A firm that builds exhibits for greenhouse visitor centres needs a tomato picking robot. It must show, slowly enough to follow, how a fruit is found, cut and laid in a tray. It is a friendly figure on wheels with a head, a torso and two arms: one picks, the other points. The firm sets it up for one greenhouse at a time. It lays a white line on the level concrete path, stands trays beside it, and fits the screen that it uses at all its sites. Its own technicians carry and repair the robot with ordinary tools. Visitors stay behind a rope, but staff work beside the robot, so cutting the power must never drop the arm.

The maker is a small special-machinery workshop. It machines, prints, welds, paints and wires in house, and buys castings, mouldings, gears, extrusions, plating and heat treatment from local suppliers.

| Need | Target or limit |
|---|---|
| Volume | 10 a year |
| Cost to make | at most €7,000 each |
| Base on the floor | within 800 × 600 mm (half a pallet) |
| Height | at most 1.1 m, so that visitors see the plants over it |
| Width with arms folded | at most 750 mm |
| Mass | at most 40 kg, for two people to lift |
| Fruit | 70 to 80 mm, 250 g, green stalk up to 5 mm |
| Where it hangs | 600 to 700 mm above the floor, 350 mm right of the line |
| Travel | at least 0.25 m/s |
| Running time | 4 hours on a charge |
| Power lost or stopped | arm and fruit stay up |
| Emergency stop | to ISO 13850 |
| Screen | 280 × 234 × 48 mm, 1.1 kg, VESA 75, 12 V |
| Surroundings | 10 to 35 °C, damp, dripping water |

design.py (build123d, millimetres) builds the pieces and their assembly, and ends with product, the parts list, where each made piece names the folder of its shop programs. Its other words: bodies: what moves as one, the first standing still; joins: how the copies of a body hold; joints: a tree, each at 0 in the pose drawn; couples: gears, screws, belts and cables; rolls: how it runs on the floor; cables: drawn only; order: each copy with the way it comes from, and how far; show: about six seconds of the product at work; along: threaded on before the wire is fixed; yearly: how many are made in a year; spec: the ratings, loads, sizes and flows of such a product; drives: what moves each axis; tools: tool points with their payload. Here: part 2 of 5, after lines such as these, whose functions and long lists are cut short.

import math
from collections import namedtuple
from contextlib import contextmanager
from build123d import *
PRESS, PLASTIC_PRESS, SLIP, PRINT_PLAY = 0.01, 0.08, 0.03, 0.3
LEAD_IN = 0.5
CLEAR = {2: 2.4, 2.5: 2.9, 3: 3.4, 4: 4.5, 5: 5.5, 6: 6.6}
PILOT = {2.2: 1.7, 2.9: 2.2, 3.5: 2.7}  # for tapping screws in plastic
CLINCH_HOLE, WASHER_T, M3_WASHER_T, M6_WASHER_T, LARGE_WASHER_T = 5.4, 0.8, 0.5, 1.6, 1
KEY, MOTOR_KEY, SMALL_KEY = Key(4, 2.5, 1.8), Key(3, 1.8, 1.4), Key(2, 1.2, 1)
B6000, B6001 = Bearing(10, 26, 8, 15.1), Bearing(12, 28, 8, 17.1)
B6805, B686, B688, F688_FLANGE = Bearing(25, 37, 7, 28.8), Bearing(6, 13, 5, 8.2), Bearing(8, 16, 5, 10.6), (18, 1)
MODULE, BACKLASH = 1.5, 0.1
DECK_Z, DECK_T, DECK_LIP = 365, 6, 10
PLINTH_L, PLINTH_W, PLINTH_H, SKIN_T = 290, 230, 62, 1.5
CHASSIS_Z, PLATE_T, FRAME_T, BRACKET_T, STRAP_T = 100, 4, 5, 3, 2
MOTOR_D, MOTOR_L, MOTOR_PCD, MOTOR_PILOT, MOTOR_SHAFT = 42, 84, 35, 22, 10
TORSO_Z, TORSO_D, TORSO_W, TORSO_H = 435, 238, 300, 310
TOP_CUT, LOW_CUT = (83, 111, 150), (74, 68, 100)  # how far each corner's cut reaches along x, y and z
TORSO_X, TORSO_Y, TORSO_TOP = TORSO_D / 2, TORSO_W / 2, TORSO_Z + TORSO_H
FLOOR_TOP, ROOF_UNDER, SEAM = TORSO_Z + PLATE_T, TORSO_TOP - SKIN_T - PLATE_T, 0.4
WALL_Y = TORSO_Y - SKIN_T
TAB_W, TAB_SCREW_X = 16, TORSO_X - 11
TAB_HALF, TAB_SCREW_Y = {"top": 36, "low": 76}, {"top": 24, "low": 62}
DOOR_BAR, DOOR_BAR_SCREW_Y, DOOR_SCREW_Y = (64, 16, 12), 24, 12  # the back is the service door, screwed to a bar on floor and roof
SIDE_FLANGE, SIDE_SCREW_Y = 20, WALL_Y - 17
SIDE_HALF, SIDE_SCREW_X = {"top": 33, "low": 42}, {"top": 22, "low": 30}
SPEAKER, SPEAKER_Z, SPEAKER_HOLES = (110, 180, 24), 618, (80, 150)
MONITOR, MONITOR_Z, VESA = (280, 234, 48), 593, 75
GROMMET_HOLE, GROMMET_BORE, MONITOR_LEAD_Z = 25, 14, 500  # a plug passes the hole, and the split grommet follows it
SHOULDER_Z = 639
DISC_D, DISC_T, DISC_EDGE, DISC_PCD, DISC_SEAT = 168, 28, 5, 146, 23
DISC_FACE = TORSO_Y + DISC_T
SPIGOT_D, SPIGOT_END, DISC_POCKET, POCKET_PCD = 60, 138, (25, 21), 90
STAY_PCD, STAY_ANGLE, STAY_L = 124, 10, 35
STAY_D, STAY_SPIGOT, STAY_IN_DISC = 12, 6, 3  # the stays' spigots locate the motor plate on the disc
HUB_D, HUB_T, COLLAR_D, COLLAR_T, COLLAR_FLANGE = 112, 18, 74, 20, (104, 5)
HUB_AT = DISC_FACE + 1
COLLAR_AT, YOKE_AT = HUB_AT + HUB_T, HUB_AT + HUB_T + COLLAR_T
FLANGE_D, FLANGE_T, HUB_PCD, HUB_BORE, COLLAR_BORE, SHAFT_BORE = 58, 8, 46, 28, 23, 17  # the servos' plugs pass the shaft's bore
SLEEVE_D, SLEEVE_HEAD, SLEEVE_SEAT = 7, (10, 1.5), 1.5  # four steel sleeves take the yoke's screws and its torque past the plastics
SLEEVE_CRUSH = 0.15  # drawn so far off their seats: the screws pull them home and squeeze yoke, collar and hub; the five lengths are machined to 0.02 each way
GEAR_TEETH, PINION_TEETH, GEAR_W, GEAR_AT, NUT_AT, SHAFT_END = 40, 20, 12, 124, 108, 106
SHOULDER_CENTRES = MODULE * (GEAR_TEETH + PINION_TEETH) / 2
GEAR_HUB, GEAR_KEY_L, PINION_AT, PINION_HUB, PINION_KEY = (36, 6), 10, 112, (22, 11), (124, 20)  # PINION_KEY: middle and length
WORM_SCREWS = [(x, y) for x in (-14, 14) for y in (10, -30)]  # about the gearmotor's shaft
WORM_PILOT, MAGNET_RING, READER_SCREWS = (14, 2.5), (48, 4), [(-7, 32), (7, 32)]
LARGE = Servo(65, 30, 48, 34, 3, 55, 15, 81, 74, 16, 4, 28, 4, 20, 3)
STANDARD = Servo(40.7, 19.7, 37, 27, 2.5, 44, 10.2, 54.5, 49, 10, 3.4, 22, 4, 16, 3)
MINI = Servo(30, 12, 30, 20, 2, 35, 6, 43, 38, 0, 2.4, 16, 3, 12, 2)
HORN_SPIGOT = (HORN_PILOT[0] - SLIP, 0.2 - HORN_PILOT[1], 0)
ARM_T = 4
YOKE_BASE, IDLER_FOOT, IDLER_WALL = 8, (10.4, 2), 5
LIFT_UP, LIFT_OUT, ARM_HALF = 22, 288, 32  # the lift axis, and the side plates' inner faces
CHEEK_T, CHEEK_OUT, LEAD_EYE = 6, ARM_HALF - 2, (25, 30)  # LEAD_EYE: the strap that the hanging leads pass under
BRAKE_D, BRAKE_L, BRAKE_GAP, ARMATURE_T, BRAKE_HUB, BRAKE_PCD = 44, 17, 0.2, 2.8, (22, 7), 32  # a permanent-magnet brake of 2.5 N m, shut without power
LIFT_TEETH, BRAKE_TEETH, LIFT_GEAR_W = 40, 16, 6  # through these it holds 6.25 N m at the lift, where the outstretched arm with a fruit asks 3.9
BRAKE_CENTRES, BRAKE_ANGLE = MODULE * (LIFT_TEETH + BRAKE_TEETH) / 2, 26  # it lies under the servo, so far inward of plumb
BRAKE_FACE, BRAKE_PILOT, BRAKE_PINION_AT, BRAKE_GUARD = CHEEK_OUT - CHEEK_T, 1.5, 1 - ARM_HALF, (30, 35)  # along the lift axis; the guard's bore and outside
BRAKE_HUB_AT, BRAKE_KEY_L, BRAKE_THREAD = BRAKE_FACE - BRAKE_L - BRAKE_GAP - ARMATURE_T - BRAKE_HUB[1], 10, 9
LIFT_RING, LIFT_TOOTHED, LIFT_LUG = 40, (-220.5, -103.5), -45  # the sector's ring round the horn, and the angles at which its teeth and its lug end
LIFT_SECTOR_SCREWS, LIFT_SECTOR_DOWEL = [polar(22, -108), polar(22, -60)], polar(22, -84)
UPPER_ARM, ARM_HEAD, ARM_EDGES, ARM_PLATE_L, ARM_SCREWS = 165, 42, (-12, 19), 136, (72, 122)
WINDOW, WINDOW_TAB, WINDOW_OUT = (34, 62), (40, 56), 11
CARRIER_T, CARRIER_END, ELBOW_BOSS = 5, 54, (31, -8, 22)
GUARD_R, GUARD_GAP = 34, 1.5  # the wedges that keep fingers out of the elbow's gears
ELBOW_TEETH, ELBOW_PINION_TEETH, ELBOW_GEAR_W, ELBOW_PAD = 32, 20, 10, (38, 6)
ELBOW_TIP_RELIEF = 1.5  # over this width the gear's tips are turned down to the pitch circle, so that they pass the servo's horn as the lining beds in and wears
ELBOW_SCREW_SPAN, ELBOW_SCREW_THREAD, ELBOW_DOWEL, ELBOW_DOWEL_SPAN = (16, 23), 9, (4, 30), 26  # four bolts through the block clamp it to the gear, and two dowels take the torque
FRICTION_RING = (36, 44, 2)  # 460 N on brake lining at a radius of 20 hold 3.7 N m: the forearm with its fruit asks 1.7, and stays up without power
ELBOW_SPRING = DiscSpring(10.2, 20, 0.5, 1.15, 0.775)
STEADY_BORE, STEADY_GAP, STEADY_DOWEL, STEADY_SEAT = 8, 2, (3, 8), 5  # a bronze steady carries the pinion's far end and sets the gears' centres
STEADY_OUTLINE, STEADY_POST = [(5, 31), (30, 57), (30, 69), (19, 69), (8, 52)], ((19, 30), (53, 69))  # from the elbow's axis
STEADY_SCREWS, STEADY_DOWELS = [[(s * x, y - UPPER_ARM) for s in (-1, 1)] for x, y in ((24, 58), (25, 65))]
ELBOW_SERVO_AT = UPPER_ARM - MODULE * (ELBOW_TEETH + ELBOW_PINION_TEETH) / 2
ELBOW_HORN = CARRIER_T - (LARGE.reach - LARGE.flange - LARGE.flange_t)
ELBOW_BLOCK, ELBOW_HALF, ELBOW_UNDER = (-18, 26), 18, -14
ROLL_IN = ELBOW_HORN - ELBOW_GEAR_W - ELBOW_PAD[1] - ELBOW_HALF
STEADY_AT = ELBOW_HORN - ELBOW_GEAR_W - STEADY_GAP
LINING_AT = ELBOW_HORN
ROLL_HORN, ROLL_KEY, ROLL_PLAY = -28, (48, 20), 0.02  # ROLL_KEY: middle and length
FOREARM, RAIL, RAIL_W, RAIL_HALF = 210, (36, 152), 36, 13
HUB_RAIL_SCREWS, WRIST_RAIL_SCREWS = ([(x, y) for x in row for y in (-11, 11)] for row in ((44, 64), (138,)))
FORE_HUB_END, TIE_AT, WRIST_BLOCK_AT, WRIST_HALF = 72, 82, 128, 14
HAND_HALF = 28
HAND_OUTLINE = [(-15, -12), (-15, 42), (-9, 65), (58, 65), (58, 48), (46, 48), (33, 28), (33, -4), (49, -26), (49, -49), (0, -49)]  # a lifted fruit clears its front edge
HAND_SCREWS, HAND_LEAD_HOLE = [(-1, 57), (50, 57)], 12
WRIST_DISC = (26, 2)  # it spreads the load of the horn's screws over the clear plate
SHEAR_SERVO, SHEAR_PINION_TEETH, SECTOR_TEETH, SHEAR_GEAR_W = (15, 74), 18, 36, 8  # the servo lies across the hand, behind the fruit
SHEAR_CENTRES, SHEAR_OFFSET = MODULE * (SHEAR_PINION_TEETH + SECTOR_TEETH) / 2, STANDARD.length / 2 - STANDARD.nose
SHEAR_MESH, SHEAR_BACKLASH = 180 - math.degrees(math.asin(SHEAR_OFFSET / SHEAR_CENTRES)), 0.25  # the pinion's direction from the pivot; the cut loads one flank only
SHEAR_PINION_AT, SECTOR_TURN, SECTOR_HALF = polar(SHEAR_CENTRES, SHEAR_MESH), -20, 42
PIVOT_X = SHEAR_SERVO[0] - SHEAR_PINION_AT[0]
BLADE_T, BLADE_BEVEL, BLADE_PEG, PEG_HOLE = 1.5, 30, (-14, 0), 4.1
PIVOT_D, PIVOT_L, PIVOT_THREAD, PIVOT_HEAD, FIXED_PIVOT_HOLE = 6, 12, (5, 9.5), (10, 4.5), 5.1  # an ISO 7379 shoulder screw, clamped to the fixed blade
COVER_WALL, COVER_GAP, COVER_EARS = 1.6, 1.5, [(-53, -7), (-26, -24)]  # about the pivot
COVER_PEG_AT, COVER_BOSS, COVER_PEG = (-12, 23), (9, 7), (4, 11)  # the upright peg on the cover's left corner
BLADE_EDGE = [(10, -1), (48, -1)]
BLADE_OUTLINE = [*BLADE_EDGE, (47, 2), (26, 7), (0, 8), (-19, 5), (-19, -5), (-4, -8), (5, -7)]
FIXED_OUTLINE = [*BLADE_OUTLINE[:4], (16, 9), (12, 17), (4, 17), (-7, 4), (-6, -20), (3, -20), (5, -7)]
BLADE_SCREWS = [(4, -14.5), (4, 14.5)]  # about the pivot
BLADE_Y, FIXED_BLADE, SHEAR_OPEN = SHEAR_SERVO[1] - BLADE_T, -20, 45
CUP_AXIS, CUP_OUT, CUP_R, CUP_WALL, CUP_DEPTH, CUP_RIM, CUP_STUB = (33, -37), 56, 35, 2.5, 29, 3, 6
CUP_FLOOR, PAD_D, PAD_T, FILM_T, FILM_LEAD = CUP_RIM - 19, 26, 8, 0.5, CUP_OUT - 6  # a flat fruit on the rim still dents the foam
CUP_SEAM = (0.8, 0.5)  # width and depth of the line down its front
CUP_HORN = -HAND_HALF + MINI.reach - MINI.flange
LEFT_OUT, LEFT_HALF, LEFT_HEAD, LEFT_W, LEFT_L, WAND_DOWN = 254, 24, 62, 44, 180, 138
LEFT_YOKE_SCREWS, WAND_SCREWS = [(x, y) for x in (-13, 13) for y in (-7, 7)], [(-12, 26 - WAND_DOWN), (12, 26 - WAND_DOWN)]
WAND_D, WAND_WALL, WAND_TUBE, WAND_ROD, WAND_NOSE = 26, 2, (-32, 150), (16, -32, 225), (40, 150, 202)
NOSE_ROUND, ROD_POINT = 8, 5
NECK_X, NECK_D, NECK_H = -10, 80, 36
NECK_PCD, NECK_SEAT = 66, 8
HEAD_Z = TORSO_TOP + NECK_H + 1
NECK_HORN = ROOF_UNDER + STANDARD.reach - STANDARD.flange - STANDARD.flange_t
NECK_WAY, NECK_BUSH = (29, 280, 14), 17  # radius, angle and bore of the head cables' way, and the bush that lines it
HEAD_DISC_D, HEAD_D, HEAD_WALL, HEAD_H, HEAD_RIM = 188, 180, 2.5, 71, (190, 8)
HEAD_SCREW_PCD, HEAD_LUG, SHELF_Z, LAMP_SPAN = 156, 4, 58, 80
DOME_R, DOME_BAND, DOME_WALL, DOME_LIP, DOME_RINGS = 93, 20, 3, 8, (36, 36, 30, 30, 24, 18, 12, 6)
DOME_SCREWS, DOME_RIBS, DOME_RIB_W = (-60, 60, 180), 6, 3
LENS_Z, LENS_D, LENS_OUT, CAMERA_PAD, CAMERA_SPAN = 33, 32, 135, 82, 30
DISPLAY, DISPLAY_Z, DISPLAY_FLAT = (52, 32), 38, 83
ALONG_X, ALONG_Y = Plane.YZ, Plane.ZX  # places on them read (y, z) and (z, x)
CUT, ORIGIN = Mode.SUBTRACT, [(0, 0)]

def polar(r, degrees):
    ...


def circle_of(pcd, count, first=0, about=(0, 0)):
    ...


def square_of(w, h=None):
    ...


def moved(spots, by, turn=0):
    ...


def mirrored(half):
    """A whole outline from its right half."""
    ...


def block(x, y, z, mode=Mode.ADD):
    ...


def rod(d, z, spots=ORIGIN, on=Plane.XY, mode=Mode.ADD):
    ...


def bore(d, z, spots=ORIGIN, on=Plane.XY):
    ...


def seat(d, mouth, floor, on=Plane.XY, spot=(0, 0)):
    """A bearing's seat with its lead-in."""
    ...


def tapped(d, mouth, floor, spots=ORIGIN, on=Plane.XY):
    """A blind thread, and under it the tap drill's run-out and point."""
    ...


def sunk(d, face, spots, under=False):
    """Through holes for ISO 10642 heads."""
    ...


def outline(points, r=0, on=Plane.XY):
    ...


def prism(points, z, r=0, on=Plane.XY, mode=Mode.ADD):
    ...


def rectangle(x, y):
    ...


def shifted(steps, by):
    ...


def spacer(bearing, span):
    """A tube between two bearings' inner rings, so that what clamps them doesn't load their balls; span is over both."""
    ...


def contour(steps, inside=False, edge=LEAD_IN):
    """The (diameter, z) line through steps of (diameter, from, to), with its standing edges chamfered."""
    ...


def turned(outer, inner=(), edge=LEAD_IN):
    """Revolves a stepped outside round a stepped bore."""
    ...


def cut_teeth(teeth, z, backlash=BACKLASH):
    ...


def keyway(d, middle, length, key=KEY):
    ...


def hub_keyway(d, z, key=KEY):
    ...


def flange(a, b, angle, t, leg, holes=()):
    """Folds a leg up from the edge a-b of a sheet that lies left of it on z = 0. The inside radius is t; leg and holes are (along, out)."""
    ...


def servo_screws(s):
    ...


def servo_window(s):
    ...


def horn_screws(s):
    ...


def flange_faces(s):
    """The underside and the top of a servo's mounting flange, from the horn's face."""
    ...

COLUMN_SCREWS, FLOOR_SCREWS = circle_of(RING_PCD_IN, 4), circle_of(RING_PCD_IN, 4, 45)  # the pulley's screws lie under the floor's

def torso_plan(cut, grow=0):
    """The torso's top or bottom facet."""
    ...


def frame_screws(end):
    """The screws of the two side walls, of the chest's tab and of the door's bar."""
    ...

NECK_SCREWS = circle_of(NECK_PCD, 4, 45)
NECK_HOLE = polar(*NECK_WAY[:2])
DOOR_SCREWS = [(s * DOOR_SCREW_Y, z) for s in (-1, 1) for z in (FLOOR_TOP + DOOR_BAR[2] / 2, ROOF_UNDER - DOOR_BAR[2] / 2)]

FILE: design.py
def make_torso_roof():
    with BuildPart() as part:
        through, neck = (0, PLATE_T), (NECK_X, 0)
        prism([(x, max(min(y, WALL_Y), -WALL_Y)) for x, y in torso_plan(TOP_CUT)], through, 2)
        for s in (-1, 1):
            prism(mirrored([(78, s * 48), (32, s * 112)]), through, 8, mode=CUT)
        prism(moved(servo_window(STANDARD), neck), through, mode=CUT)
        bore(STANDARD.horn + 1, through, [neck])
        bore(10, through, FLOOR_SCREWS)  # the driver's way to the floor's screws
        bore(NECK_BUSH + 2 * PRINT_PLAY, through, moved([NECK_HOLE], neck))
        bore(3, through, moved(servo_screws(STANDARD), neck))
        bore(4, through, moved(NECK_SCREWS, neck))
        sunk(4, PLATE_T, sum(frame_screws("top"), []))
    return part.part


def make_top_panel():
    with BuildPart() as part:
        through, neck = (0, SKIN_T), (NECK_X, 0)
        prism(torso_plan(TOP_CUT), through, 2)
        prism(moved(servo_window(STANDARD), neck), through, mode=CUT)
        bore(STANDARD.horn + 1, through, [neck])
        bore(NECK_BUSH + 2 * PRINT_PLAY, through, moved([NECK_HOLE], neck))
        bore(CLEAR[4], through, moved(NECK_SCREWS, neck))
    return part.part


def make_door_bar():
    """The door lies on its face y = 0."""
    length, depth, t = DOOR_BAR
    with BuildPart() as part:
        block((-length / 2, length / 2), (0, depth), (-t / 2, t / 2))
        bore(4, (-t / 2, t / 2), [(s * DOOR_BAR_SCREW_Y, TORSO_X - SKIN_T - TAB_SCREW_X) for s in (-1, 1)])
        bore(4, (0, depth), [(0, s * DOOR_SCREW_Y) for s in (-1, 1)], ALONG_Y)
    return part.part


DISC_SCREWS, STAYS = circle_of(DISC_PCD, 4), circle_of(STAY_PCD, 3, STAY_ANGLE)


def make_torso_side():
    """Its origin is on the shoulder's axis; the flanges point to +z, into the torso."""
    t = BRACKET_T
    top, low = ROOF_UNDER - SHOULDER_Z - 2 * t, FLOOR_TOP - SHOULDER_Z + 2 * t
    with BuildPart() as part:
        prism(mirrored([(SIDE_HALF["low"], low), (104, -100), (104, -34), (SIDE_HALF["top"], top)]), (0, t))
        for end, y, s in (("top", top, 1), ("low", low, -1)):
            w, x = SIDE_HALF[end], SIDE_SCREW_X[end]
            flange((s * w, y), (-s * w, y), 90, t, rectangle((0, 2 * w), (0, SIDE_FLANGE)), [(w + i * x, WALL_Y - SIDE_SCREW_Y - 2 * t, CLINCH_HOLE) for i in (-1, 1)])
        prism(mirrored([(30, low + 24), (72, -105), (72, -90)]), (0, t), 8, mode=CUT)
        bore(SPIGOT_D + 0.2, (0, t))
        bore(CLINCH_HOLE, (0, t), DISC_SCREWS)
        bore(STAY_SPIGOT + 0.5, (0, t), [(-x, y) for x, y in STAYS])
    return part.part


def make_side_panel():
    top, low, x = TORSO_TOP - SKIN_T - SHOULDER_Z, TORSO_Z - SHOULDER_Z, TORSO_X
    with BuildPart() as part:
        prism(mirrored([(x - LOW_CUT[0], low), (x, low + LOW_CUT[2]), (x, top + SKIN_T - TOP_CUT[2]), (x - TOP_CUT[0], top)]), (0, SKIN_T), 2)
        bore(SPIGOT_D + 0.5, (0, SKIN_T))
        bore(CLEAR[4], (0, SKIN_T), DISC_SCREWS)
        bore(STAY_SPIGOT + 0.5, (0, SKIN_T), STAYS)
    return part.part


def corner_facet(cut, level, limit, up):
    """One triangular facet of a chest or back panel, on its +x side: the ends of its bend, the bend's angle and its free corner."""
    normal = Vector(1 / cut[1], up / cut[2], -1 / cut[0]).normalized()
    angle = math.acos(-normal.Z)
    setback = 2 * SKIN_T * math.tan(angle / 2)
    high, wide = Vector(TORSO_Y - cut[1], level), Vector(TORSO_Y, level - up * cut[2])
    along, out = (wide - high).normalized(), Vector(normal.X, normal.Y).normalized()
    start = high - out * setback
    a = start + along * ((limit - up * 2 * SKIN_T - start.Y) / along.Y)
    b = start + along * ((WALL_Y - SEAM - 2 * SKIN_T - start.X) / along.X)
    y, z = WALL_Y - SEAM, limit - up * SEAM
    tip = Vector(y, z, cut[0] * ((y - high.X) / cut[1] - abs(level - z) / cut[2]))
    reach = ((tip - high) - along * (tip - high).dot(along)).length - setback
    return (a.X, a.Y), (b.X, b.Y), math.degrees(angle), ((tip - a).dot(along), reach)


FACETS = {"top": corner_facet(TOP_CUT, TORSO_TOP, ROOF_UNDER, 1), "low": corner_facet(LOW_CUT, TORSO_Z, FLOOR_TOP, -1)}


def faceted_panel():
    """The chest's or the back's sheet, its outside on z = 0, with four facets folded in."""
    prism(mirrored([*FACETS["low"][:2], *FACETS["top"][1::-1]]), (0, SKIN_T))
    for (a, b, angle, (along, out)), up in zip(FACETS.values(), (1, -1)):
        length = math.dist(a, b)
        for s in (1, -1):
            ends, apex = ([a, b], along) if s * up < 0 else ([b, a], length - along)
            flange(*[(s * x, y) for x, y in ends], angle, SKIN_T, [(0, 0), (length, 0), (apex, out)])


def make_chest_panel():
    with BuildPart() as part:
        faceted_panel()
        for end, up in (("top", 1), ("low", -1)):  # tabs
            w, y = TAB_HALF[end], FACETS[end][0][1]
            holes = [(w + s * TAB_SCREW_Y[end], TORSO_X - TAB_SCREW_X - 2 * SKIN_T, CLINCH_HOLE) for s in (-1, 1)]
            flange((up * w, y), (-up * w, y), 90, SKIN_T, rectangle((0, 2 * w), (0, TAB_W)), holes)
        bore(CLEAR[4], (0, SKIN_T), moved(square_of(*SPEAKER_HOLES), (0, SPEAKER_Z)))
        bore(GROMMET_HOLE, (0, SKIN_T), [(0, SPEAKER_Z - 60)])
    return part.part


def make_back_panel():
    with BuildPart() as part:
        faceted_panel()
        for end, edge in (("top", ROOF_UNDER - SEAM), ("low", FLOOR_TOP + SEAM)):
            block((-TAB_HALF[end], TAB_HALF[end]), (FACETS[end][0][1], edge), (0, SKIN_T))
        bore(CLEAR[4], (0, SKIN_T), DOOR_SCREWS)
        bore(CLEAR[4], (0, SKIN_T), moved(square_of(VESA), (0, MONITOR_Z)))  # VESA 75
        bore(GROMMET_HOLE, (0, SKIN_T), [(0, MONITOR_LEAD_Z)])
        with BuildSketch():  # vents behind the monitor
            with Locations((0, MONITOR_Z + 108)):
                with GridLocations(10, 1, 7, 1):
                    SlotOverall(18, 4, rotation=90)
        extrude(amount=SKIN_T, mode=CUT)
    return part.part


# ================================================================ shoulders
DISC = ([(SPIGOT_D, SPIGOT_END - TORSO_Y, 0), (DISC_D, 0, DISC_T)],
        shifted([(B6805.outside - PLASTIC_PRESS, SPIGOT_END, SPIGOT_END + B6805.width), (B6805.outside - 4, SPIGOT_END + B6805.width, DISC_FACE - B6805.width),
                 (B6805.outside - PLASTIC_PRESS, DISC_FACE - B6805.width, DISC_FACE)], TORSO_Y))
SHAFT_PITCH, SHAFT_RELIEF = 1.5, (22.7, NUT_AT + 11 - HUB_AT, NUT_AT + 14 - HUB_AT)
SHAFT = (shifted([(B6805.bore, SHAFT_END, SPIGOT_END), (B6805.bore + PRESS, SPIGOT_END, DISC_FACE), (B6805.inner, DISC_FACE, HUB_AT),
                  (FLANGE_D - SLIP, HUB_AT, HUB_AT + FLANGE_T)], HUB_AT), [(SHAFT_BORE, SHAFT_END - HUB_AT, FLANGE_T)])
HUB = [(HUB_D, 0, HUB_T)], [(FLANGE_D, 0, FLANGE_T), (HUB_BORE, FLANGE_T, HUB_T)]
COLLAR = [(HUB_BORE - 0.1, -3, 0), (COLLAR_FLANGE[0], 0, COLLAR_FLANGE[1]), (COLLAR_D, COLLAR_FLANGE[1], COLLAR_T)], [(COLLAR_BORE, -3, COLLAR_T)]
GEAR = [(GEAR_HUB[0], -GEAR_HUB[1], 0), (MODULE * (GEAR_TEETH + 2), 0, GEAR_W), (30, GEAR_W, SPIGOT_END - GEAR_AT)], [(B6805.bore + SLIP, -GEAR_HUB[1], SPIGOT_END - GEAR_AT)]
PINION_L = PINION_HUB[1] + GEAR_W + 2
PINION = [(PINION_HUB[0], 0, PINION_HUB[1]), (MODULE * (PINION_TEETH + 2), PINION_HUB[1], PINION_L)], [(MOTOR_SHAFT, 0, PINION_L)]
HUB_SCREWS, DISC_POCKETS = circle_of(HUB_PCD, 4, 45), circle_of(POCKET_PCD, 9, STAY_ANGLE + 20)
SLEEVE_L = YOKE_AT + YOKE_BASE - (HUB_AT + FLANGE_T - SLEEVE_SEAT) - SLEEVE_CRUSH
SLEEVE = [(SLEEVE_D - SLIP, -SLEEVE_L, -SLEEVE_HEAD[1]), (SLEEVE_HEAD[0], -SLEEVE_HEAD[1], 0)], [(4.2, -SLEEVE_L, 0)]
STAY_TOP = STAY_L + BRACKET_T + SKIN_T + STAY_IN_DISC - 0.5
STAY, STAY_THREADS = [(STAY_SPIGOT - SLIP, 0.5 - BRACKET_T, 0), (STAY_D, 0, STAY_L), (STAY_SPIGOT - SLIP, STAY_L, STAY_TOP)], (9, 17)
SHOULDER_SPACER, ROLL_SPACER = spacer(B6805, DISC_FACE - SPIGOT_END), spacer(B688, ELBOW_BLOCK[1] - ELBOW_BLOCK[0])


def make_shoulder_spacer():
    with BuildPart() as part:
        turned(*SHOULDER_SPACER, edge=0.2)
    return part.part


def make_shoulder_disc():
    with BuildPart() as part:
        rod(DISC_D, (0, DISC_T))
        fillet(part.edges().sort_by(Axis.Z)[-1], DISC_EDGE)
        turned([(SPIGOT_D, DISC[0][0][1], 1)])
        revolve(outline([(0, DISC[1][0][1]), *[(d / 2, z) for d, z in contour(DISC[1], True)], (0, DISC_T)], on=Plane.XZ), Axis.Z, mode=CUT)
        bore(CLEAR[4], (0, DISC_T), DISC_SCREWS + STAYS)
        bore(8, (DISC_SEAT, DISC_T), DISC_SCREWS + STAYS)
        bore(STAY_SPIGOT, (0, STAY_IN_DISC), STAYS)
        bore(DISC_POCKET[0], (0, DISC_POCKET[1]), DISC_POCKETS)
    return part.part


def make_stay():
    with BuildPart() as part:
        turned(STAY, edge=0.3)
        tapped(4, STAY[0][1], STAY[0][1] + STAY_THREADS[0])
        tapped(4, STAY_TOP, STAY_TOP - STAY_THREADS[1])
    return part.part


def make_yoke_sleeve():
    with BuildPart() as part:
        turned(*SLEEVE, edge=0.2)
    return part.part


def make_shoulder_shaft():
    with BuildPart() as part:
        turned(*SHAFT)  # its inner end is threaded M25 x 1.5
        with BuildSketch(Plane.XY.offset(SHAFT_RELIEF[1])):
            Circle(B6805.bore / 2 + 1)
            Circle(SHAFT_RELIEF[0] / 2, mode=CUT)
        extrude(amount=SHAFT_RELIEF[2] - SHAFT_RELIEF[1], mode=CUT)
        keyway(B6805.bore, GEAR_AT + GEAR_W / 2 - HUB_AT, GEAR_KEY_L)
        bore(4, (0, FLANGE_T), HUB_SCREWS)
        bore(SLEEVE_D, (FLANGE_T - SLEEVE_SEAT, FLANGE_T), HUB_SCREWS)
    return part.part


def make_shoulder_hub():
    with BuildPart() as part:
        turned(*HUB)
        bore(SLEEVE_D + 0.2, (FLANGE_T, HUB_T), HUB_SCREWS)
    return part.part


def make_shoulder_collar():
    with BuildPart() as part:
        turned(*COLLAR)
        bore(SLEEVE_D + 0.2, (0, COLLAR_T), HUB_SCREWS)
    return part.part


def make_shoulder_gear():
    with BuildPart() as part:
        turned(*GEAR, edge=0.3)
        cut_teeth(GEAR_TEETH, (0, GEAR_W))
        hub_keyway(B6805.bore + SLIP, GEAR[1][0][1:])
    return part.part


def make_shoulder_pinion():
    with BuildPart() as part:
        turned(*PINION, edge=0.3)
        cut_teeth(PINION_TEETH, (PINION_HUB[1], PINION_L))
        hub_keyway(MOTOR_SHAFT, (0, PINION_L), MOTOR_KEY)
        bore(5, (0, PINION_HUB[0] / 2), [(0, PINION_HUB[1] / 2)], ALONG_X)
    return part.part


def make_motor_plate():
    """The pinion lies toward -y, between two of the three stays."""
    stays, pinion = circle_of(STAY_PCD, 3, 90), (0, -SHOULDER_CENTRES)
    with BuildPart() as part:
        prism(mirrored([(24, -85), (65, -38), (65, -24), (9, 71)]), (0, BRACKET_T), 6)
        bore(44, (0, BRACKET_T))
        bore(WORM_PILOT[0], (0, BRACKET_T), [pinion])
        bore(STAY_SPIGOT, (0, BRACKET_T), stays)
        bore(CLEAR[4], (0, BRACKET_T), moved(WORM_SCREWS, pinion))
        bore(CLEAR[3], (0, BRACKET_T), READER_SCREWS)
    return part.part


# ================================================================ right arm
LIFT_SERVO = Plane((-ARM_HALF, LIFT_UP, LIFT_OUT - YOKE_AT), x_dir=(0, 0, 1), z_dir=(-1, 0, 0))
ELBOW_SERVO = Plane((0, -ELBOW_SERVO_AT, ELBOW_HORN), x_dir=(0, -1, 0), z_dir=(0, 0, -1))
ROLL_SERVO = Plane((ROLL_HORN, 0, 0), x_dir=(0, 1, 0), z_dir=(1, 0, 0))
WRIST_SERVO = Plane((0, 0, HAND_HALF), x_dir=(1, 0, 0), z_dir=(0, 0, 1))
SHEARS_SERVO = Plane((*SHEAR_SERVO, -SHEAR_OFFSET), x_dir=(0, 0, -1), z_dir=(0, 1, 0))
CUP_SERVO = Plane((*CUP_AXIS, CUP_HORN), x_dir=(1, 0, 0), z_dir=(0, 0, 1))
BRAKE_AXIS = Plane((0, *moved([polar(BRAKE_CENTRES, 180 + BRAKE_ANGLE)], (LIFT_UP, LIFT_OUT - YOKE_AT))[0]), x_dir=(0, 1, 0), z_dir=(1, 0, 0))
SHEAR_PIVOT = Plane((PIVOT_X, BLADE_Y, 0), x_dir=(1, 0, 0), z_dir=(0, 1, 0))


YOKE_PILOT, SLEEVE_WAY = COLLAR_BORE - PRINT_PLAY, SLEEVE_HEAD[0] + PRINT_PLAY


def yoke_foot(top):
    """What both yokes have where they meet the collar: a pilot, the cables' way, and for the four sleeves reamed holes, faced seats and a way in from the top.

    The underside and the seats are sintered 0.5 over and milled to size; that stock is not drawn"""
    turned([(YOKE_PILOT, -3, 1)])
    bore(SHAFT_BORE + 2, (-3, YOKE_BASE))
    bore(SLEEVE_D, (0, YOKE_BASE), HUB_SCREWS)
    bore(SLEEVE_WAY, (YOKE_BASE - SLEEVE_HEAD[1], top), HUB_SCREWS)


IDLER_PIN = [(IDLER_FOOT[0], -IDLER_FOOT[1], 0), (B688.bore - SLIP, 0, B688.width)]


def make_idler_pin():
    with BuildPart() as part:
        turned(IDLER_PIN, edge=0.3)
        bore(4, (-IDLER_FOOT[1], B688.width))
    return part.part


def sunk_head(mouth):
    """The cone for an ISO 10642 M4 head; the screw points to +z."""
    with Locations(mouth * Pos(0, 0, 1.24)):
        Cone(4.48, 2, 2.48, mode=CUT)


def idler_seat(on, root, plate):
    """A cheek's pocket for an idler pin, whose flanged 688 bearing lies in a side plate with its inner face at plate."""
    floor = plate + ARM_T - B688.width - IDLER_FOOT[1]
    rod(IDLER_FOOT[0] + 4, (root - 1, floor + 1), on=on)
    bore(IDLER_FOOT[0] + PRINT_PLAY, (floor, floor + 1), on=on)
    bore(CLEAR[4], (floor - IDLER_WALL, floor), on=on)
    sunk_head(on.location * Pos(0, 0, floor - IDLER_WALL))


LIFT_YOKE_TOP, SERVO_CHEEK = LIFT_OUT - YOKE_AT + 26, -ARM_HALF - flange_faces(LARGE)[0]
BRAKE_SCREWS, BRAKE_BEARING_AT = circle_of(BRAKE_PCD, 3, 180), BRAKE_FACE - BRAKE_PILOT
BRAKE_END = BRAKE_BEARING_AT + B686.width
BRAKE_PINION = [(MODULE * (BRAKE_TEETH + 2), BRAKE_PINION_AT, BRAKE_PINION_AT + LIFT_GEAR_W), (B688.inner - 0.2, BRAKE_PINION_AT + LIFT_GEAR_W, SERVO_CHEEK),
                (B688.bore - ROLL_PLAY, SERVO_CHEEK, BRAKE_BEARING_AT), (B686.bore - ROLL_PLAY, BRAKE_BEARING_AT, BRAKE_END - 0.3)]
BRAKE_KEY_AT = BRAKE_HUB_AT + BRAKE_HUB[1] / 2


def make_lift_yoke():
    axis, face, mount, idler = LIFT_OUT - YOKE_AT, flange_faces(LARGE)[0], SERVO_CHEEK, CHEEK_OUT
    cheek = [(-26, 2), (-26, axis), (LIFT_UP - 34, axis + 8), (LIFT_UP - 18, LIFT_YOKE_TOP), (LIFT_UP + 20, LIFT_YOKE_TOP), (LIFT_UP + 20, 13), (22, 2)]
    with BuildPart() as part:
        for span in ((mount, mount + CHEEK_T), (BRAKE_FACE, idler)):
            prism(cheek, span, 3, ALONG_X)
            rod(BRAKE_D + 2, span, on=BRAKE_AXIS)  # the round lobe under the lift axis
        prism(rectangle((-26, idler + 1), (-28, 28)), (0, YOKE_BASE), 1)
        block((mount + 3, idler - 3), (LIFT_UP + 16, LIFT_UP + 20), (30, axis - 8))  # a web over the servo
        block((mount + 3, idler - 3), (-26, -22), LEAD_EYE)
        block((13, 17), (-26, -22), (YOKE_BASE, LEAD_EYE[0]))  # it closes an eye round the leads that hang to the elbow
        rod(8, (face - 10, face), servo_screws(LARGE), LIFT_SERVO)
        rod(BRAKE_GUARD[1], (BRAKE_PINION_AT, mount), on=BRAKE_AXIS)  # it keeps fingers out of the brake's gears
        bore(BRAKE_GUARD[0], (BRAKE_PINION_AT, mount), on=BRAKE_AXIS)
        bore(MODULE * (LIFT_TEETH + 2) + 2 * GUARD_GAP, (-LIFT_GEAR_W - GUARD_GAP, 0), on=LIFT_SERVO)
        seat(B688.outside, mount, mount + CHEEK_T, BRAKE_AXIS)
        seat(B686.outside, BRAKE_FACE, BRAKE_END, BRAKE_AXIS)
        bore(B686.outside - 2.5, (BRAKE_END, idler), on=BRAKE_AXIS)
        bore(CLEAR[4], (BRAKE_FACE, idler), BRAKE_SCREWS, BRAKE_AXIS)
        for x, y in BRAKE_SCREWS:
            sunk_head(BRAKE_AXIS.location * Pos(x, y, idler) * Rot(180, 0, 0))
        yoke_foot(LIFT_YOKE_TOP)
        prism(servo_window(LARGE), (face - 10, face), on=LIFT_SERVO, mode=CUT)
        bore(PILOT[3.5], (face - 10, face), servo_screws(LARGE), LIFT_SERVO)
        block((mount, mount + CHEEK_T), (-10, 10), (YOKE_BASE, YOKE_BASE + 6), CUT)  # room for the cables as they leave the hub
        idler_seat(Plane((0, LIFT_UP, axis), x_dir=(0, 0, 1), z_dir=(1, 0, 0)), idler, ARM_HALF)
    return part.part


def make_brake_pinion():
    """It is one with the brake's shaft."""
    end = BRAKE_PINION[-1][2]
    with BuildPart() as part:
        turned(BRAKE_PINION, edge=0.3)
        cut_teeth(BRAKE_TEETH, BRAKE_PINION[0][1:])
        keyway(B688.bore, BRAKE_KEY_AT, BRAKE_KEY_L, SMALL_KEY)
        tapped(3, end, end - BRAKE_THREAD)
    return part.part


def lift_sector_blank():
    """A ring round the lift's horn, with a wedge for the teeth and a lug, inside their roots, for the screws."""
    wedge = lambda a, b: Polygon((0, 0), *[polar(2 * LIFT_RING, angle) for angle in (a, (a + b) / 2, b)], align=None, mode=Mode.INTERSECT)
    with BuildSketch() as teeth:
        Circle(MODULE * (LIFT_TEETH / 2 + 1))
        wedge(*LIFT_TOOTHED)
    with BuildSketch() as sketch:
        Circle(MODULE * (LIFT_TEETH / 2 - 1.5))
        wedge(LIFT_TOOTHED[1], LIFT_LUG)
        Circle(LIFT_RING / 2)
        add(teeth.sketch)
    return sketch.sketch

def make_lift_sector():
    through = (0, LIFT_GEAR_W)
    with BuildPart() as part:
        extrude(lift_sector_blank(), LIFT_GEAR_W, dir=(0, 0, 1))
        cut_teeth(LIFT_TEETH, through)
        bore(LARGE.horn + SLIP, through)
        bore(4, through, LIFT_SECTOR_SCREWS)
        bore(4 - PRESS, through, [LIFT_SECTOR_DOWEL])
    return part.part


def arm_plate():
    """An upper arm's side plate: the lift axis at the origin, the arm toward -y, its outer edge at +x."""
    with BuildSketch() as sketch:
        Circle(ARM_HEAD / 2)
        Polygon(*rectangle(ARM_EDGES, (-ARM_PLATE_L, 0)), align=None)
        fillet(sketch.vertices().group_by(Axis.Y)[0], 10)
        with Locations((WINDOW_OUT + ARM_T / 2, -sum(WINDOW_TAB) / 2)):
            Rectangle(ARM_T + 0.4, WINDOW_TAB[1] - WINDOW_TAB[0] + 0.4, mode=CUT)
        with Locations(*[(0, -u) for u in ARM_SCREWS]):
            Circle(2, mode=CUT)
    return sketch.sketch


def make_arm_horn_plate():
    with BuildPart() as part:
        extrude(arm_plate(), ARM_T)
        bore(CLEAR[3], (0, ARM_T), horn_screws(LARGE))
        bore(7, (0, ARM_T))
        bore(CLEAR[4], (0, ARM_T), LIFT_SECTOR_SCREWS)
        bore(4 + SLIP, (0, ARM_T), [LIFT_SECTOR_DOWEL])
    return part.part


def make_arm_idler_plate():
    with BuildPart() as part:
        extrude(arm_plate(), ARM_T)
        bore(B688.outside + SLIP, (0, ARM_T))
    return part.part


def make_arm_window():
    with BuildPart() as part:
        block((0.2 - ARM_HALF, ARM_HALF - 0.2), (-WINDOW[1], -WINDOW[0]), (0, ARM_T))
        block((-ARM_HALF - ARM_T, ARM_HALF + ARM_T), (-WINDOW_TAB[1], -WINDOW_TAB[0]), (0, ARM_T))
    return part.part


def make_elbow_carrier():
    elbow, (boss, inner, outer), face = (0, -UPPER_ARM), ELBOW_BOSS, flange_faces(LARGE)[1]
    nose, land = [(CARRIER_END / 2, -UPPER_ARM), (ARM_HALF, -ARM_PLATE_L + 4)], LINING_AT + FRICTION_RING[2]
    with BuildPart() as part:
        prism(mirrored([*nose, (ARM_HALF, -WINDOW[1])]), (0, CARRIER_T))
        prism(mirrored(nose), (inner, 0))
        rod(CARRIER_END, (inner, CARRIER_T), [elbow])
        with BuildSketch(Plane.XY.offset(inner)):  # the guards
            with Locations(elbow):
                Circle(GUARD_R)
            Polygon(*mirrored([(25, 15 - UPPER_ARM), (25, -ARM_PLATE_L + 2)]), align=None, mode=Mode.INTERSECT)
            for teeth, y in ((ELBOW_TEETH, UPPER_ARM), (ELBOW_PINION_TEETH, ELBOW_SERVO_AT)):
                with Locations((0, -y)):
                    Circle(MODULE * (teeth / 2 + 1) + GUARD_GAP, mode=CUT)
        extrude(amount=ELBOW_HORN - ELBOW_GEAR_W - inner)
        rod(boss, (inner, outer), [elbow])
        for s in (-1, 1):
            block((s * (ARM_HALF - 10), s * ARM_HALF), (-ARM_PLATE_L + 4, -WINDOW[1]), (-8, 8))
            bore(PILOT[3.5], (s * (ARM_HALF - 10), s * ARM_HALF), [(-u, 0) for u in ARM_SCREWS], ALONG_X)
        rod(8, (face, face + 10), servo_screws(LARGE), ELBOW_SERVO)
        prism(servo_window(LARGE), (face, face + CARRIER_T - inner), on=ELBOW_SERVO, mode=CUT)
        bore(PILOT[3.5], (face, face + CARRIER_T - inner), servo_screws(LARGE), ELBOW_SERVO)
        rod(FRICTION_RING[1], (land, inner), [elbow])
        bore(FRICTION_RING[0], (land, inner), [elbow])
        for s in (-1, 1):  # the steady's posts
            prism(moved([(s * x, y) for x, y in rectangle(*STEADY_POST)], elbow), (STEADY_AT, 0), 3)
        bore(PILOT[3.5], (STEADY_AT, STEADY_AT + 12), STEADY_SCREWS)
        bore(STEADY_DOWEL[0], (STEADY_AT, STEADY_AT + STEADY_SEAT), STEADY_DOWELS)
        bore(B6000.outside - 4, (inner, outer), [elbow])
        seat(B6000.outside, inner, inner + B6000.width, spot=elbow)
        seat(B6000.outside, outer, outer - B6000.width, spot=elbow)
    return part.part


ELBOW_END = ELBOW_BOSS[2] + 2 * (ELBOW_SPRING.fitted + ELBOW_SPRING.t)  # two nested pairs, rim to rim
ELBOW_GEAR = shifted([(10 - 0.3, ROLL_IN + ELBOW_HALF - 2, ROLL_IN + ELBOW_HALF), (ELBOW_PAD[0], ROLL_IN + ELBOW_HALF, ELBOW_HORN - ELBOW_GEAR_W),
                      (MODULE * (ELBOW_TEETH + 2), ELBOW_HORN - ELBOW_GEAR_W, ELBOW_HORN - ELBOW_TIP_RELIEF), (MODULE * ELBOW_TEETH, ELBOW_HORN - ELBOW_TIP_RELIEF, ELBOW_HORN),
                      (12.6, ELBOW_HORN, ELBOW_BOSS[1] - 1), (B6000.bore - SLIP, ELBOW_BOSS[1] - 1, ELBOW_END)], ELBOW_HORN)  # it slides in its bearings, so that the springs reach the lining
ELBOW_THREAD = 12
ELBOW_PINION = [HORN_SPIGOT, (MODULE * (ELBOW_PINION_TEETH + 2), 0, ELBOW_GEAR_W), (STEADY_BORE - 2 * SLIP, ELBOW_GEAR_W, ELBOW_GEAR_W + STEADY_GAP + BRACKET_T)]
ELBOW_SCREWS, ELBOW_DOWELS, ELBOW_PAD_FACE = square_of(*ELBOW_SCREW_SPAN), circle_of(ELBOW_DOWEL_SPAN, 2, 90), -ELBOW_GEAR_W - ELBOW_PAD[1]
ROLL_SHAFT = [HORN_SPIGOT, *shifted([(STANDARD.horn, ROLL_HORN, ROLL_HORN + 4), (10, ROLL_HORN + 4, ELBOW_BLOCK[0]), (B688.bore - ROLL_PLAY, ELBOW_BLOCK[0], FORE_HUB_END - 0.5)], ROLL_HORN)]
ROLL_THREAD = 9
HUB_SPACER = [(B688.inner - 0.2, ELBOW_BLOCK[1], ELBOW_BLOCK[1] + 2), (20, ELBOW_BLOCK[1] + 2, RAIL[0])], [(B688.bore + 0.1, ELBOW_BLOCK[1], RAIL[0])]


def make_elbow_gear():
    with BuildPart() as part:
        turned(ELBOW_GEAR, edge=0.3)
        cut_teeth(ELBOW_TEETH, (-ELBOW_GEAR_W, 0))
        tapped(4, ELBOW_PAD_FACE, ELBOW_PAD_FACE + ELBOW_SCREW_THREAD, ELBOW_SCREWS)
        bore(ELBOW_DOWEL[0] - PRESS, (ELBOW_PAD_FACE, 0), ELBOW_DOWELS)
        tapped(6, ELBOW_GEAR[-1][2], ELBOW_GEAR[-1][2] - ELBOW_THREAD)
    return part.part


def make_friction_ring():
    inside, outside, t = FRICTION_RING
    with BuildPart() as part:
        rod(outside, (0, t))
        bore(inside, (0, t))
    return part.part


def make_pinion_steady():
    with BuildPart() as part:
        prism(moved(mirrored(STEADY_OUTLINE), (0, -UPPER_ARM)), (0, BRACKET_T), 2)
        bore(STEADY_BORE, (0, BRACKET_T), [(0, -ELBOW_SERVO_AT)])
        bore(STEADY_DOWEL[0] - PRESS, (0, BRACKET_T), STEADY_DOWELS)
        bore(4, (0, BRACKET_T), STEADY_SCREWS)
    return part.part


def make_elbow_pinion():
    with BuildPart() as part:
        turned(ELBOW_PINION, edge=0.3)
        cut_teeth(ELBOW_PINION_TEETH, (0, ELBOW_GEAR_W))
        bore(CLEAR[3], (0, ELBOW_GEAR_W), horn_screws(LARGE))
    return part.part


def make_elbow_block():
    (rear, front), h, face = ELBOW_BLOCK, ELBOW_HALF, flange_faces(STANDARD)[1]
    foot = ROLL_HORN + face
    with BuildPart() as part:
        prism(rectangle(ELBOW_BLOCK, (-h, h)), (ELBOW_UNDER, h), 4)
        prism([(foot, 11.6), (rear + 4, 11.6), (rear + 4, h), (foot, h)], (-9, 9))  # the two legs that carry the roll servo
        prism([(foot, -31.2), (foot + 10, -31.2), (rear, -h + 5), (rear + 14, -h + 5), (rear + 14, -h), (foot + 13, -38), (foot, -38)], (-9, 9))
        bore(PILOT[2.9], (face, face + 9), servo_screws(STANDARD), ROLL_SERVO)
        bore(B688.outside - 3, ELBOW_BLOCK, on=ALONG_X)
        seat(B688.outside, rear, rear + B688.width, ALONG_X)
        seat(B688.outside, front, front - B688.width, ALONG_X)
        seat(10, h, h - 3)
        bore(CLEAR[4], (ELBOW_UNDER, h), ELBOW_SCREWS)
        bore(ELBOW_DOWEL[0], (ELBOW_UNDER, h), ELBOW_DOWELS)
    return part.part


def make_roll_shaft():
    end = ROLL_SHAFT[-1][2]
    with BuildPart() as part:
        turned(ROLL_SHAFT, edge=0.3)
        keyway(B688.bore, ROLL_KEY[0] - ROLL_HORN, ROLL_KEY[1], SMALL_KEY)
        bore(CLEAR[3], (0, 4), horn_screws(STANDARD))
        tapped(4, end, end - ROLL_THREAD)
    return part.part


def make_roll_spacer():
    with BuildPart() as part:
        turned(*ROLL_SPACER, edge=0.2)
    return part.part


def make_hub_spacer():
    with BuildPart() as part:
        turned(*HUB_SPACER, edge=0.2)
    return part.part


def make_forearm_hub():
    span = RAIL[0], FORE_HUB_END
    with BuildPart() as part:
        block(span, (-RAIL_W / 2, RAIL_W / 2), (-RAIL_HALF, RAIL_HALF))
        bore(B688.bore, span, on=ALONG_X)
        block(span, (0, B688.bore / 2 + SMALL_KEY.proud), (-SMALL_KEY.size / 2, SMALL_KEY.size / 2), CUT)
        bore(3, (-RAIL_HALF, RAIL_HALF), HUB_RAIL_SCREWS)
    return part.part


def make_forearm_rail():
    with BuildPart() as part:
        prism(rectangle(RAIL, (-RAIL_W / 2, RAIL_W / 2)), (0, ARM_T), 4)
        bore(CLEAR[3], (0, ARM_T), HUB_RAIL_SCREWS + WRIST_RAIL_SCREWS)
    return part.part


def make_wrist_block():
    """Its origin is on the wrist's axis."""
    rear, root, w = WRIST_BLOCK_AT - FOREARM, RAIL[1] + 0.5 - FOREARM, WRIST_HALF
    mount, idler = HAND_HALF + flange_faces(STANDARD)[0], 4 - HAND_HALF
    with BuildPart() as part:
        block((rear, root), (-RAIL_W / 2, RAIL_W / 2), (-RAIL_HALF, RAIL_HALF))
        prism(mirrored([(RAIL_W / 2, root), (w, -39)]), (idler, RAIL_HALF + ARM_T), on=Plane((0, 0, 0), x_dir=(0, -1, 0), z_dir=(0, 0, 1)))
        prism(rectangle((-44, 18.5), (-w, w)), (mount - 7, mount), 3)
        block((-44, 0), (-w, w), (idler, idler + 4))
        rod(2 * w, (idler, idler + 4))
        prism(servo_window(STANDARD), (flange_faces(STANDARD)[0] - 7, 0), on=WRIST_SERVO, mode=CUT)
        bore(PILOT[2.9], (flange_faces(STANDARD)[0] - 7, 0), servo_screws(STANDARD), WRIST_SERVO)
        bore(PILOT[2.9], (-RAIL_HALF, RAIL_HALF), moved(WRIST_RAIL_SCREWS, (-FOREARM, 0)))
        idler_seat(Plane((0, 0, 0), x_dir=(1, 0, 0), z_dir=(0, 0, -1)), -idler, HAND_HALF)
    return part.part


# ================================================================ hand
def make_hand_horn_plate():
    with BuildPart() as part:
        prism(HAND_OUTLINE, (0, ARM_T), 4)
        bore(CLEAR[3], (0, ARM_T), horn_screws(STANDARD) + HAND_SCREWS)
        bore(CUP_STUB + PRINT_PLAY, (0, ARM_T), [CUP_AXIS])
    return part.part


def make_wrist_disc():
    d, t = WRIST_DISC
    with BuildPart() as part:
        rod(d, (0, t))
        bore(CLEAR[3], (0, t), horn_screws(STANDARD))
    return part.part


def make_hand_idler_plate():
    with BuildPart() as part:
        prism(HAND_OUTLINE, (0, ARM_T), 4)
        bore(CLEAR[3], (0, ARM_T), HAND_SCREWS)
        bore(B688.outside + SLIP, (0, ARM_T))
        prism(moved(servo_window(MINI), CUP_AXIS), (0, ARM_T), mode=CUT)
        bore(2, (0, ARM_T), moved(servo_screws(MINI), CUP_AXIS))
        bore(HAND_LEAD_HOLE, (0, ARM_T), [(SHEAR_SERVO[0], SHEAR_SERVO[1] - STANDARD.reach + 4.5)])  # the way of the shear servo's lead
    return part.part


SHEAR_TOP = STANDARD.case - STANDARD.reach + BLADE_T  # the deck's top, from the shear plane


def make_shear_deck():
    face = flange_faces(STANDARD)[1]
    under, top, beside = SHEAR_SERVO[1] + face, BLADE_Y + SHEAR_TOP, STANDARD.width / 2 + 0.6
    with BuildPart() as part:
        prism([(-HAND_HALF, -6), (HAND_HALF, -6), (HAND_HALF, 56), (19, PIVOT_X + 9), (-19, PIVOT_X + 9), (-HAND_HALF, 56)], (under, top), 2, ALONG_Y)
        for s in (-1, 1):
            for x in ((-4, SHEAR_SERVO[0] - beside), (SHEAR_SERVO[0] + beside, 55)):
                block(x, (53, top), (s * (HAND_HALF - 9), s * HAND_HALF))
            bore(PILOT[2.9], (s * (HAND_HALF - 9), s * HAND_HALF), HAND_SCREWS)
        prism([(-10, -9), (0, -19), (8, -19), (8, 19), (0, 19), (-10, 9)], (SHEAR_TOP, -BLADE_T), 2, SHEAR_PIVOT)  # the fixed blade's bed
        bore(PILOT[2.9], (-BLADE_T - 9, 0), BLADE_SCREWS, SHEAR_PIVOT)
        bore(PILOT[2.9], (SHEAR_TOP - 8, SHEAR_TOP), COVER_EARS, SHEAR_PIVOT)
        prism(servo_window(STANDARD), (face, 0), on=SHEARS_SERVO, mode=CUT)
        bore(STANDARD.horn + 0.6, (face, 0), on=SHEARS_SERVO)
        bore(PILOT[2.9], (face, 0), servo_screws(STANDARD), SHEARS_SERVO)
        bore(10, (under - BLADE_Y, 0), on=SHEAR_PIVOT)  # room for the pivot's nut
    return part.part


def cover_plan(grow):
    """The room that the shears' pinion and sector sweep, about the pivot."""
    with BuildSketch() as sketch:
        Circle(MODULE * (SECTOR_TEETH / 2 + 1) + grow)
        with BuildSketch(mode=Mode.INTERSECT):
            Polygon((8, -6), (8, 6), (-6, 36), (-40, 36), (-40, -36), align=None)
            offset(amount=grow, kind=Kind.INTERSECTION)
        with Locations(SHEAR_PINION_AT):
            Circle(MODULE * (SHEAR_PINION_TEETH / 2 + 1) + grow)
    return sketch.sketch


def make_gear_cover():
    """It keeps fingers, leaves and twine out of the shears' gears"""
    roof = PIVOT_L + 0.5
    with BuildPart() as part:
        extrude(Pos(0, 0, SHEAR_TOP) * cover_plan(COVER_GAP + COVER_WALL), roof + COVER_WALL - SHEAR_TOP, dir=(0, 0, 1))
        rod(11, (SHEAR_TOP, SHEAR_TOP + 2), COVER_EARS)
        extrude(Pos(0, 0, SHEAR_TOP) * cover_plan(COVER_GAP), roof - SHEAR_TOP, dir=(0, 0, 1), mode=CUT)
        for d, height in (COVER_BOSS, COVER_PEG):
            rod(d, (roof, roof + COVER_WALL + height), [COVER_PEG_AT])
        bore(46, (SHEAR_TOP, BLADE_T + COVER_GAP))  # the blades' way out
        bore(PIVOT_HEAD[0] + 1, (roof, roof + COVER_WALL))
        bore(CLEAR[3], (SHEAR_TOP, SHEAR_TOP + 2), COVER_EARS)
    return part.part


SHEAR_PINION = [HORN_SPIGOT, (MODULE * (SHEAR_PINION_TEETH + 2), 0, SHEAR_GEAR_W)]


def make_shear_pinion():
    with BuildPart() as part:
        turned(SHEAR_PINION, edge=0.3)
        cut_teeth(SHEAR_PINION_TEETH, (0, SHEAR_GEAR_W), SHEAR_BACKLASH)
        bore(CLEAR[3], (0, SHEAR_GEAR_W), horn_screws(STANDARD))
    return part.part


def sector_blank():
    with BuildSketch() as sketch:
        Circle(MODULE * (SECTOR_TEETH / 2 + 1))
        Polygon(*moved([(0, 5), polar(40, 180 - SECTOR_HALF), (-50, 0), polar(40, 180 + SECTOR_HALF), (0, -5)], (0, 0), SECTOR_TURN), align=None, mode=Mode.INTERSECT)
        Circle(8)
    return sketch.sketch


def make_shear_sector():
    with BuildPart() as part:
        extrude(sector_blank(), SHEAR_GEAR_W, dir=(0, 0, 1))
        cut_teeth(SECTOR_TEETH, (0, SHEAR_GEAR_W), SHEAR_BACKLASH)
        bore(4 - PRESS, (0, SHEAR_GEAR_W), [BLADE_PEG])
        bore(PIVOT_D, (0, SHEAR_GEAR_W))
    return part.part


def blade(points, pivot_hole):
    """A blade with its pivot hole and its bevel; the face z = 0 runs on the other blade."""
    (x0, y), (x1, _) = BLADE_EDGE
    prism(points, (0, BLADE_T))
    prism([(y, 0), (y + BLADE_T / math.tan(math.radians(BLADE_BEVEL)), BLADE_T), (y, BLADE_T)], (x0, x1), on=ALONG_X, mode=CUT)
    bore(pivot_hole, (0, BLADE_T))


def make_moving_blade():
    with BuildPart() as part:
        blade(BLADE_OUTLINE, PIVOT_D)
        bore(PEG_HOLE, (0, BLADE_T), [BLADE_PEG])
    return part.part


FIXED_HOLES = moved(BLADE_SCREWS, (0, 0), FIXED_BLADE)  # the fixed blade lies upside down


def make_fixed_blade():
    with BuildPart() as part:
        blade(FIXED_OUTLINE, FIXED_PIVOT_HOLE)
        bore(3, (0, BLADE_T), FIXED_HOLES)
    return part.part


def make_cup():
    """Its origin is on its hinge."""
    centre, far = (CUP_OUT, CUP_RIM - CUP_DEPTH + CUP_R, 0), HAND_HALF - 0.5
    with BuildPart() as bowl:
        with Locations(Pos(*centre) * Rot(90, 0, 0)):
            Sphere(CUP_R - CUP_WALL)
        block((0, 100), (CUP_FLOOR, -50), (-50, 50), CUT)
    with BuildPart() as seam:
        block((CUP_OUT, 100), (-50, 50), (-CUP_SEAM[0] / 2, CUP_SEAM[0] / 2))
        bore(2 * (CUP_R - CUP_SEAM[1]), (-1, 1), [centre[:2]])
    with BuildPart() as part:
        with Locations(Pos(*centre) * Rot(90, 0, 0)):
            Sphere(CUP_R)
        add(seam.part, mode=CUT)
        block((0, 100), (CUP_RIM, 50), (-50, 50), CUT)
        block((12, CUP_OUT - 28), (-5, 2), (-7, 7))  # stem
        block((10, 16), (-9, 9), (CUP_HORN, far))  # fork
        rod(MINI.horn + 2, (CUP_HORN, CUP_HORN + 3))
        block((0, 13), (-9, 9), (CUP_HORN, CUP_HORN + 3))
        prism([(-4, -3.6), (4, -3.6), (13, -9), (13, 9), (4, 3.6), (-4, 3.6)], (far - 4, far))
        turned([(CUP_STUB, far - 1, HAND_HALF + ARM_T)])
        add(bowl.part, mode=CUT)
        bore(CLEAR[2], (CUP_HORN, CUP_HORN + 3), horn_screws(MINI))
        block((FILM_LEAD - 22, FILM_LEAD), (CUP_FLOOR - 2.4, CUP_FLOOR), (-1.2, 1.2), CUT)  # the way of the sensor's lead
        block((FILM_LEAD - 28, FILM_LEAD - 8), (CUP_FLOOR - 2.4, CUP_FLOOR + 4), (-4, 4), CUT)  # its plug passes here, and water drains
    return part.part


def make_cup_pad():
    with BuildPart() as part:
        rod(PAD_D, (0, PAD_T))
    return part.part


# ================================================================ left arm
NOSE = [(WAND_D - 2 * WAND_WALL - 0.1, -10, 0), (WAND_D, 0, 24), (WAND_NOSE[0], 24, WAND_NOSE[2] - WAND_NOSE[1])], [(WAND_ROD[0] + 0.1, -10, WAND_NOSE[2] - WAND_NOSE[1])]
PLUG = [(WAND_D, -3, 0), (WAND_D - 2 * WAND_WALL - 0.1, 0, 10)], [(WAND_ROD[0] + 0.1, -3, 10)]
CLAMP_SCREW_Y, CLAMP_HALF, LEFT_YOKE_TOP = -19, 17, LEFT_OUT - YOKE_AT + 20


def make_left_yoke():
    axis = LEFT_OUT - YOKE_AT
    with BuildPart() as part:
        prism(rectangle((-LEFT_HALF, LEFT_HALF), (-27, 27)), (0, YOKE_BASE), 2)
        for s in (-1, 1):
            prism([(-22, 0), (22, 0), (22, axis + 10), (10, LEFT_YOKE_TOP), (-10, LEFT_YOKE_TOP), (-22, axis + 10)], (s * (LEFT_HALF - 5), s * LEFT_HALF), on=ALONG_X)
            block((s * (LEFT_HALF - 10), s * LEFT_HALF), (-10.8, 10.8), (0, axis + 18))
            bore(PILOT[3.5], (s * (LEFT_HALF - 10), s * LEFT_HALF), [(y, axis + x) for x, y in LEFT_YOKE_SCREWS], ALONG_X)
        yoke_foot(LEFT_YOKE_TOP)
    return part.part


def make_left_arm_plate():
    with BuildPart() as part:
        with BuildSketch():
            Circle(LEFT_HEAD / 2)
            with Locations((0, (LEFT_W / 2 - LEFT_L) / 2)):
                SlotOverall(LEFT_L + LEFT_W / 2, LEFT_W, rotation=90)
        extrude(amount=ARM_T)
        bore(4, (0, ARM_T), LEFT_YOKE_SCREWS + WAND_SCREWS)
        bore(WAND_D + 0.4, (0, ARM_T), [(0, -WAND_DOWN)])
    return part.part


def make_wand_clamp():
    """A slit block along z, which a screw across the slit draws shut on the wand's tube."""
    with BuildPart() as part:
        prism(rectangle((-CLAMP_HALF, CLAMP_HALF), (-26, 32)), (-LEFT_HALF, LEFT_HALF), 4)
        bore(WAND_D + 0.1, (-LEFT_HALF, LEFT_HALF))
        block((-1, 1), (-26, 0), (-LEFT_HALF, LEFT_HALF), CUT)
        bore(CLEAR[4], (-CLAMP_HALF, CLAMP_HALF), [(CLAMP_SCREW_Y, 0)], ALONG_X)
        for s in (-1, 1):
            bore(PILOT[3.5], (s * (LEFT_HALF - 11), s * LEFT_HALF), moved(WAND_SCREWS, (0, WAND_DOWN)))
    return part.part


def make_wand_tube():
    with BuildPart() as part:
        rod(WAND_D, WAND_TUBE)
        bore(WAND_D - 2 * WAND_WALL, WAND_TUBE)
    return part.part


def make_wand_rod():
    with BuildPart() as part:
        rod(WAND_ROD[0], WAND_ROD[1:])
        chamfer(part.edges().sort_by(Axis.Z)[-1], ROD_POINT)
    return part.part


def make_wand_nose():
    with BuildPart() as part:
        rod(WAND_NOSE[0], NOSE[0][-1][1:])
        fillet(part.edges().sort_by(Axis.Z)[-1], NOSE_ROUND)
        chamfer(part.edges().sort_by(Axis.Z)[0], LEAD_IN)
        turned(NOSE[0][:2] + [(WAND_D, NOSE[0][2][1], NOSE[0][2][1] + 2)])
        revolve(outline([(0, NOSE[1][0][1]), *[(d / 2, z) for d, z in contour(NOSE[1], True)], (0, NOSE[1][0][2])], on=Plane.XZ), Axis.Z, mode=CUT)
    return part.part


def make_wand_plug():
    with BuildPart() as part:
        turned(*PLUG)
    return part.part


# ================================================================ neck and head
SPINDLE_L = HEAD_Z - NECK_HORN
SPINDLE = [HORN_SPIGOT, (B6805.bore - SLIP, 0, SPINDLE_L), (8 - 0.2, SPINDLE_L, SPINDLE_L + 3)]  # it has no shoulder, and finds its own height in the bearing
SPINDLE_FOOT, SPINDLE_THREAD, SPINDLE_SCREWS = 4, 8, circle_of(STANDARD.pcd, 4)
HEAD_SCREWS = circle_of(HEAD_SCREW_PCD, 3, 60)
LAMP_SCREWS = [(0, s * LAMP_SPAN / 2) for s in (-1, 1)]
CAMERA_FACE = Plane((CAMERA_PAD, 0, LENS_Z), x_dir=(0, 1, 0), z_dir=(1, 0, 0))
DISPLAY_FACE = Plane((0, -DISPLAY_FLAT, DISPLAY_Z), x_dir=(1, 0, 0), z_dir=(0, -1, 0))
DOME_RIM = [Plane((*polar(HEAD_RIM[0] / 2 - 1, a), HEAD_H - DOME_LIP / 2), x_dir=(0, 0, 1), z_dir=(*polar(1, a), 0)) for a in DOME_SCREWS]


def make_neck():
    with BuildPart() as part:
        rod(NECK_D, (0, NECK_H))
        bore(NECK_D - 6, (0, NECK_H - B6805.width - 2))
        rod(12, (0, NECK_H), NECK_SCREWS)
        bore(CLEAR[4], (0, NECK_H), NECK_SCREWS)
        bore(8, (NECK_SEAT, NECK_H), NECK_SCREWS)
        bore(B6805.outside - 4, (0, NECK_H))
        seat(B6805.outside, NECK_H, NECK_H - B6805.width)
        rod(NECK_BUSH, (-SKIN_T - PLATE_T - 1, NECK_H), [NECK_HOLE])
        bore(NECK_WAY[2], (-SKIN_T - PLATE_T - 1, NECK_H), [NECK_HOLE])
    return part.part


def make_neck_spindle():
    with BuildPart() as part:
        turned(SPINDLE, edge=0.3)
        bore(CLEAR[3], (0, SPINDLE_L), horn_screws(STANDARD))
        bore(6, (SPINDLE_FOOT, SPINDLE_L), horn_screws(STANDARD))
        tapped(3, SPINDLE_L, SPINDLE_L - SPINDLE_THREAD, SPINDLE_SCREWS)
    return part.part


def make_head_disc():
    r, angle, d = NECK_WAY
    with BuildPart() as part:
        with BuildSketch():
            Circle(HEAD_DISC_D / 2)
            SlotArc(Edge.make_circle(r, start_angle=angle - 65, end_angle=angle + 65), d, mode=CUT)
        extrude(amount=DECK_T)
        bore(8, (0, DECK_T))
        bore(CLEAR[3], (0, DECK_T), SPINDLE_SCREWS)
        bore(3, (0, DECK_T), HEAD_SCREWS)
    return part.part
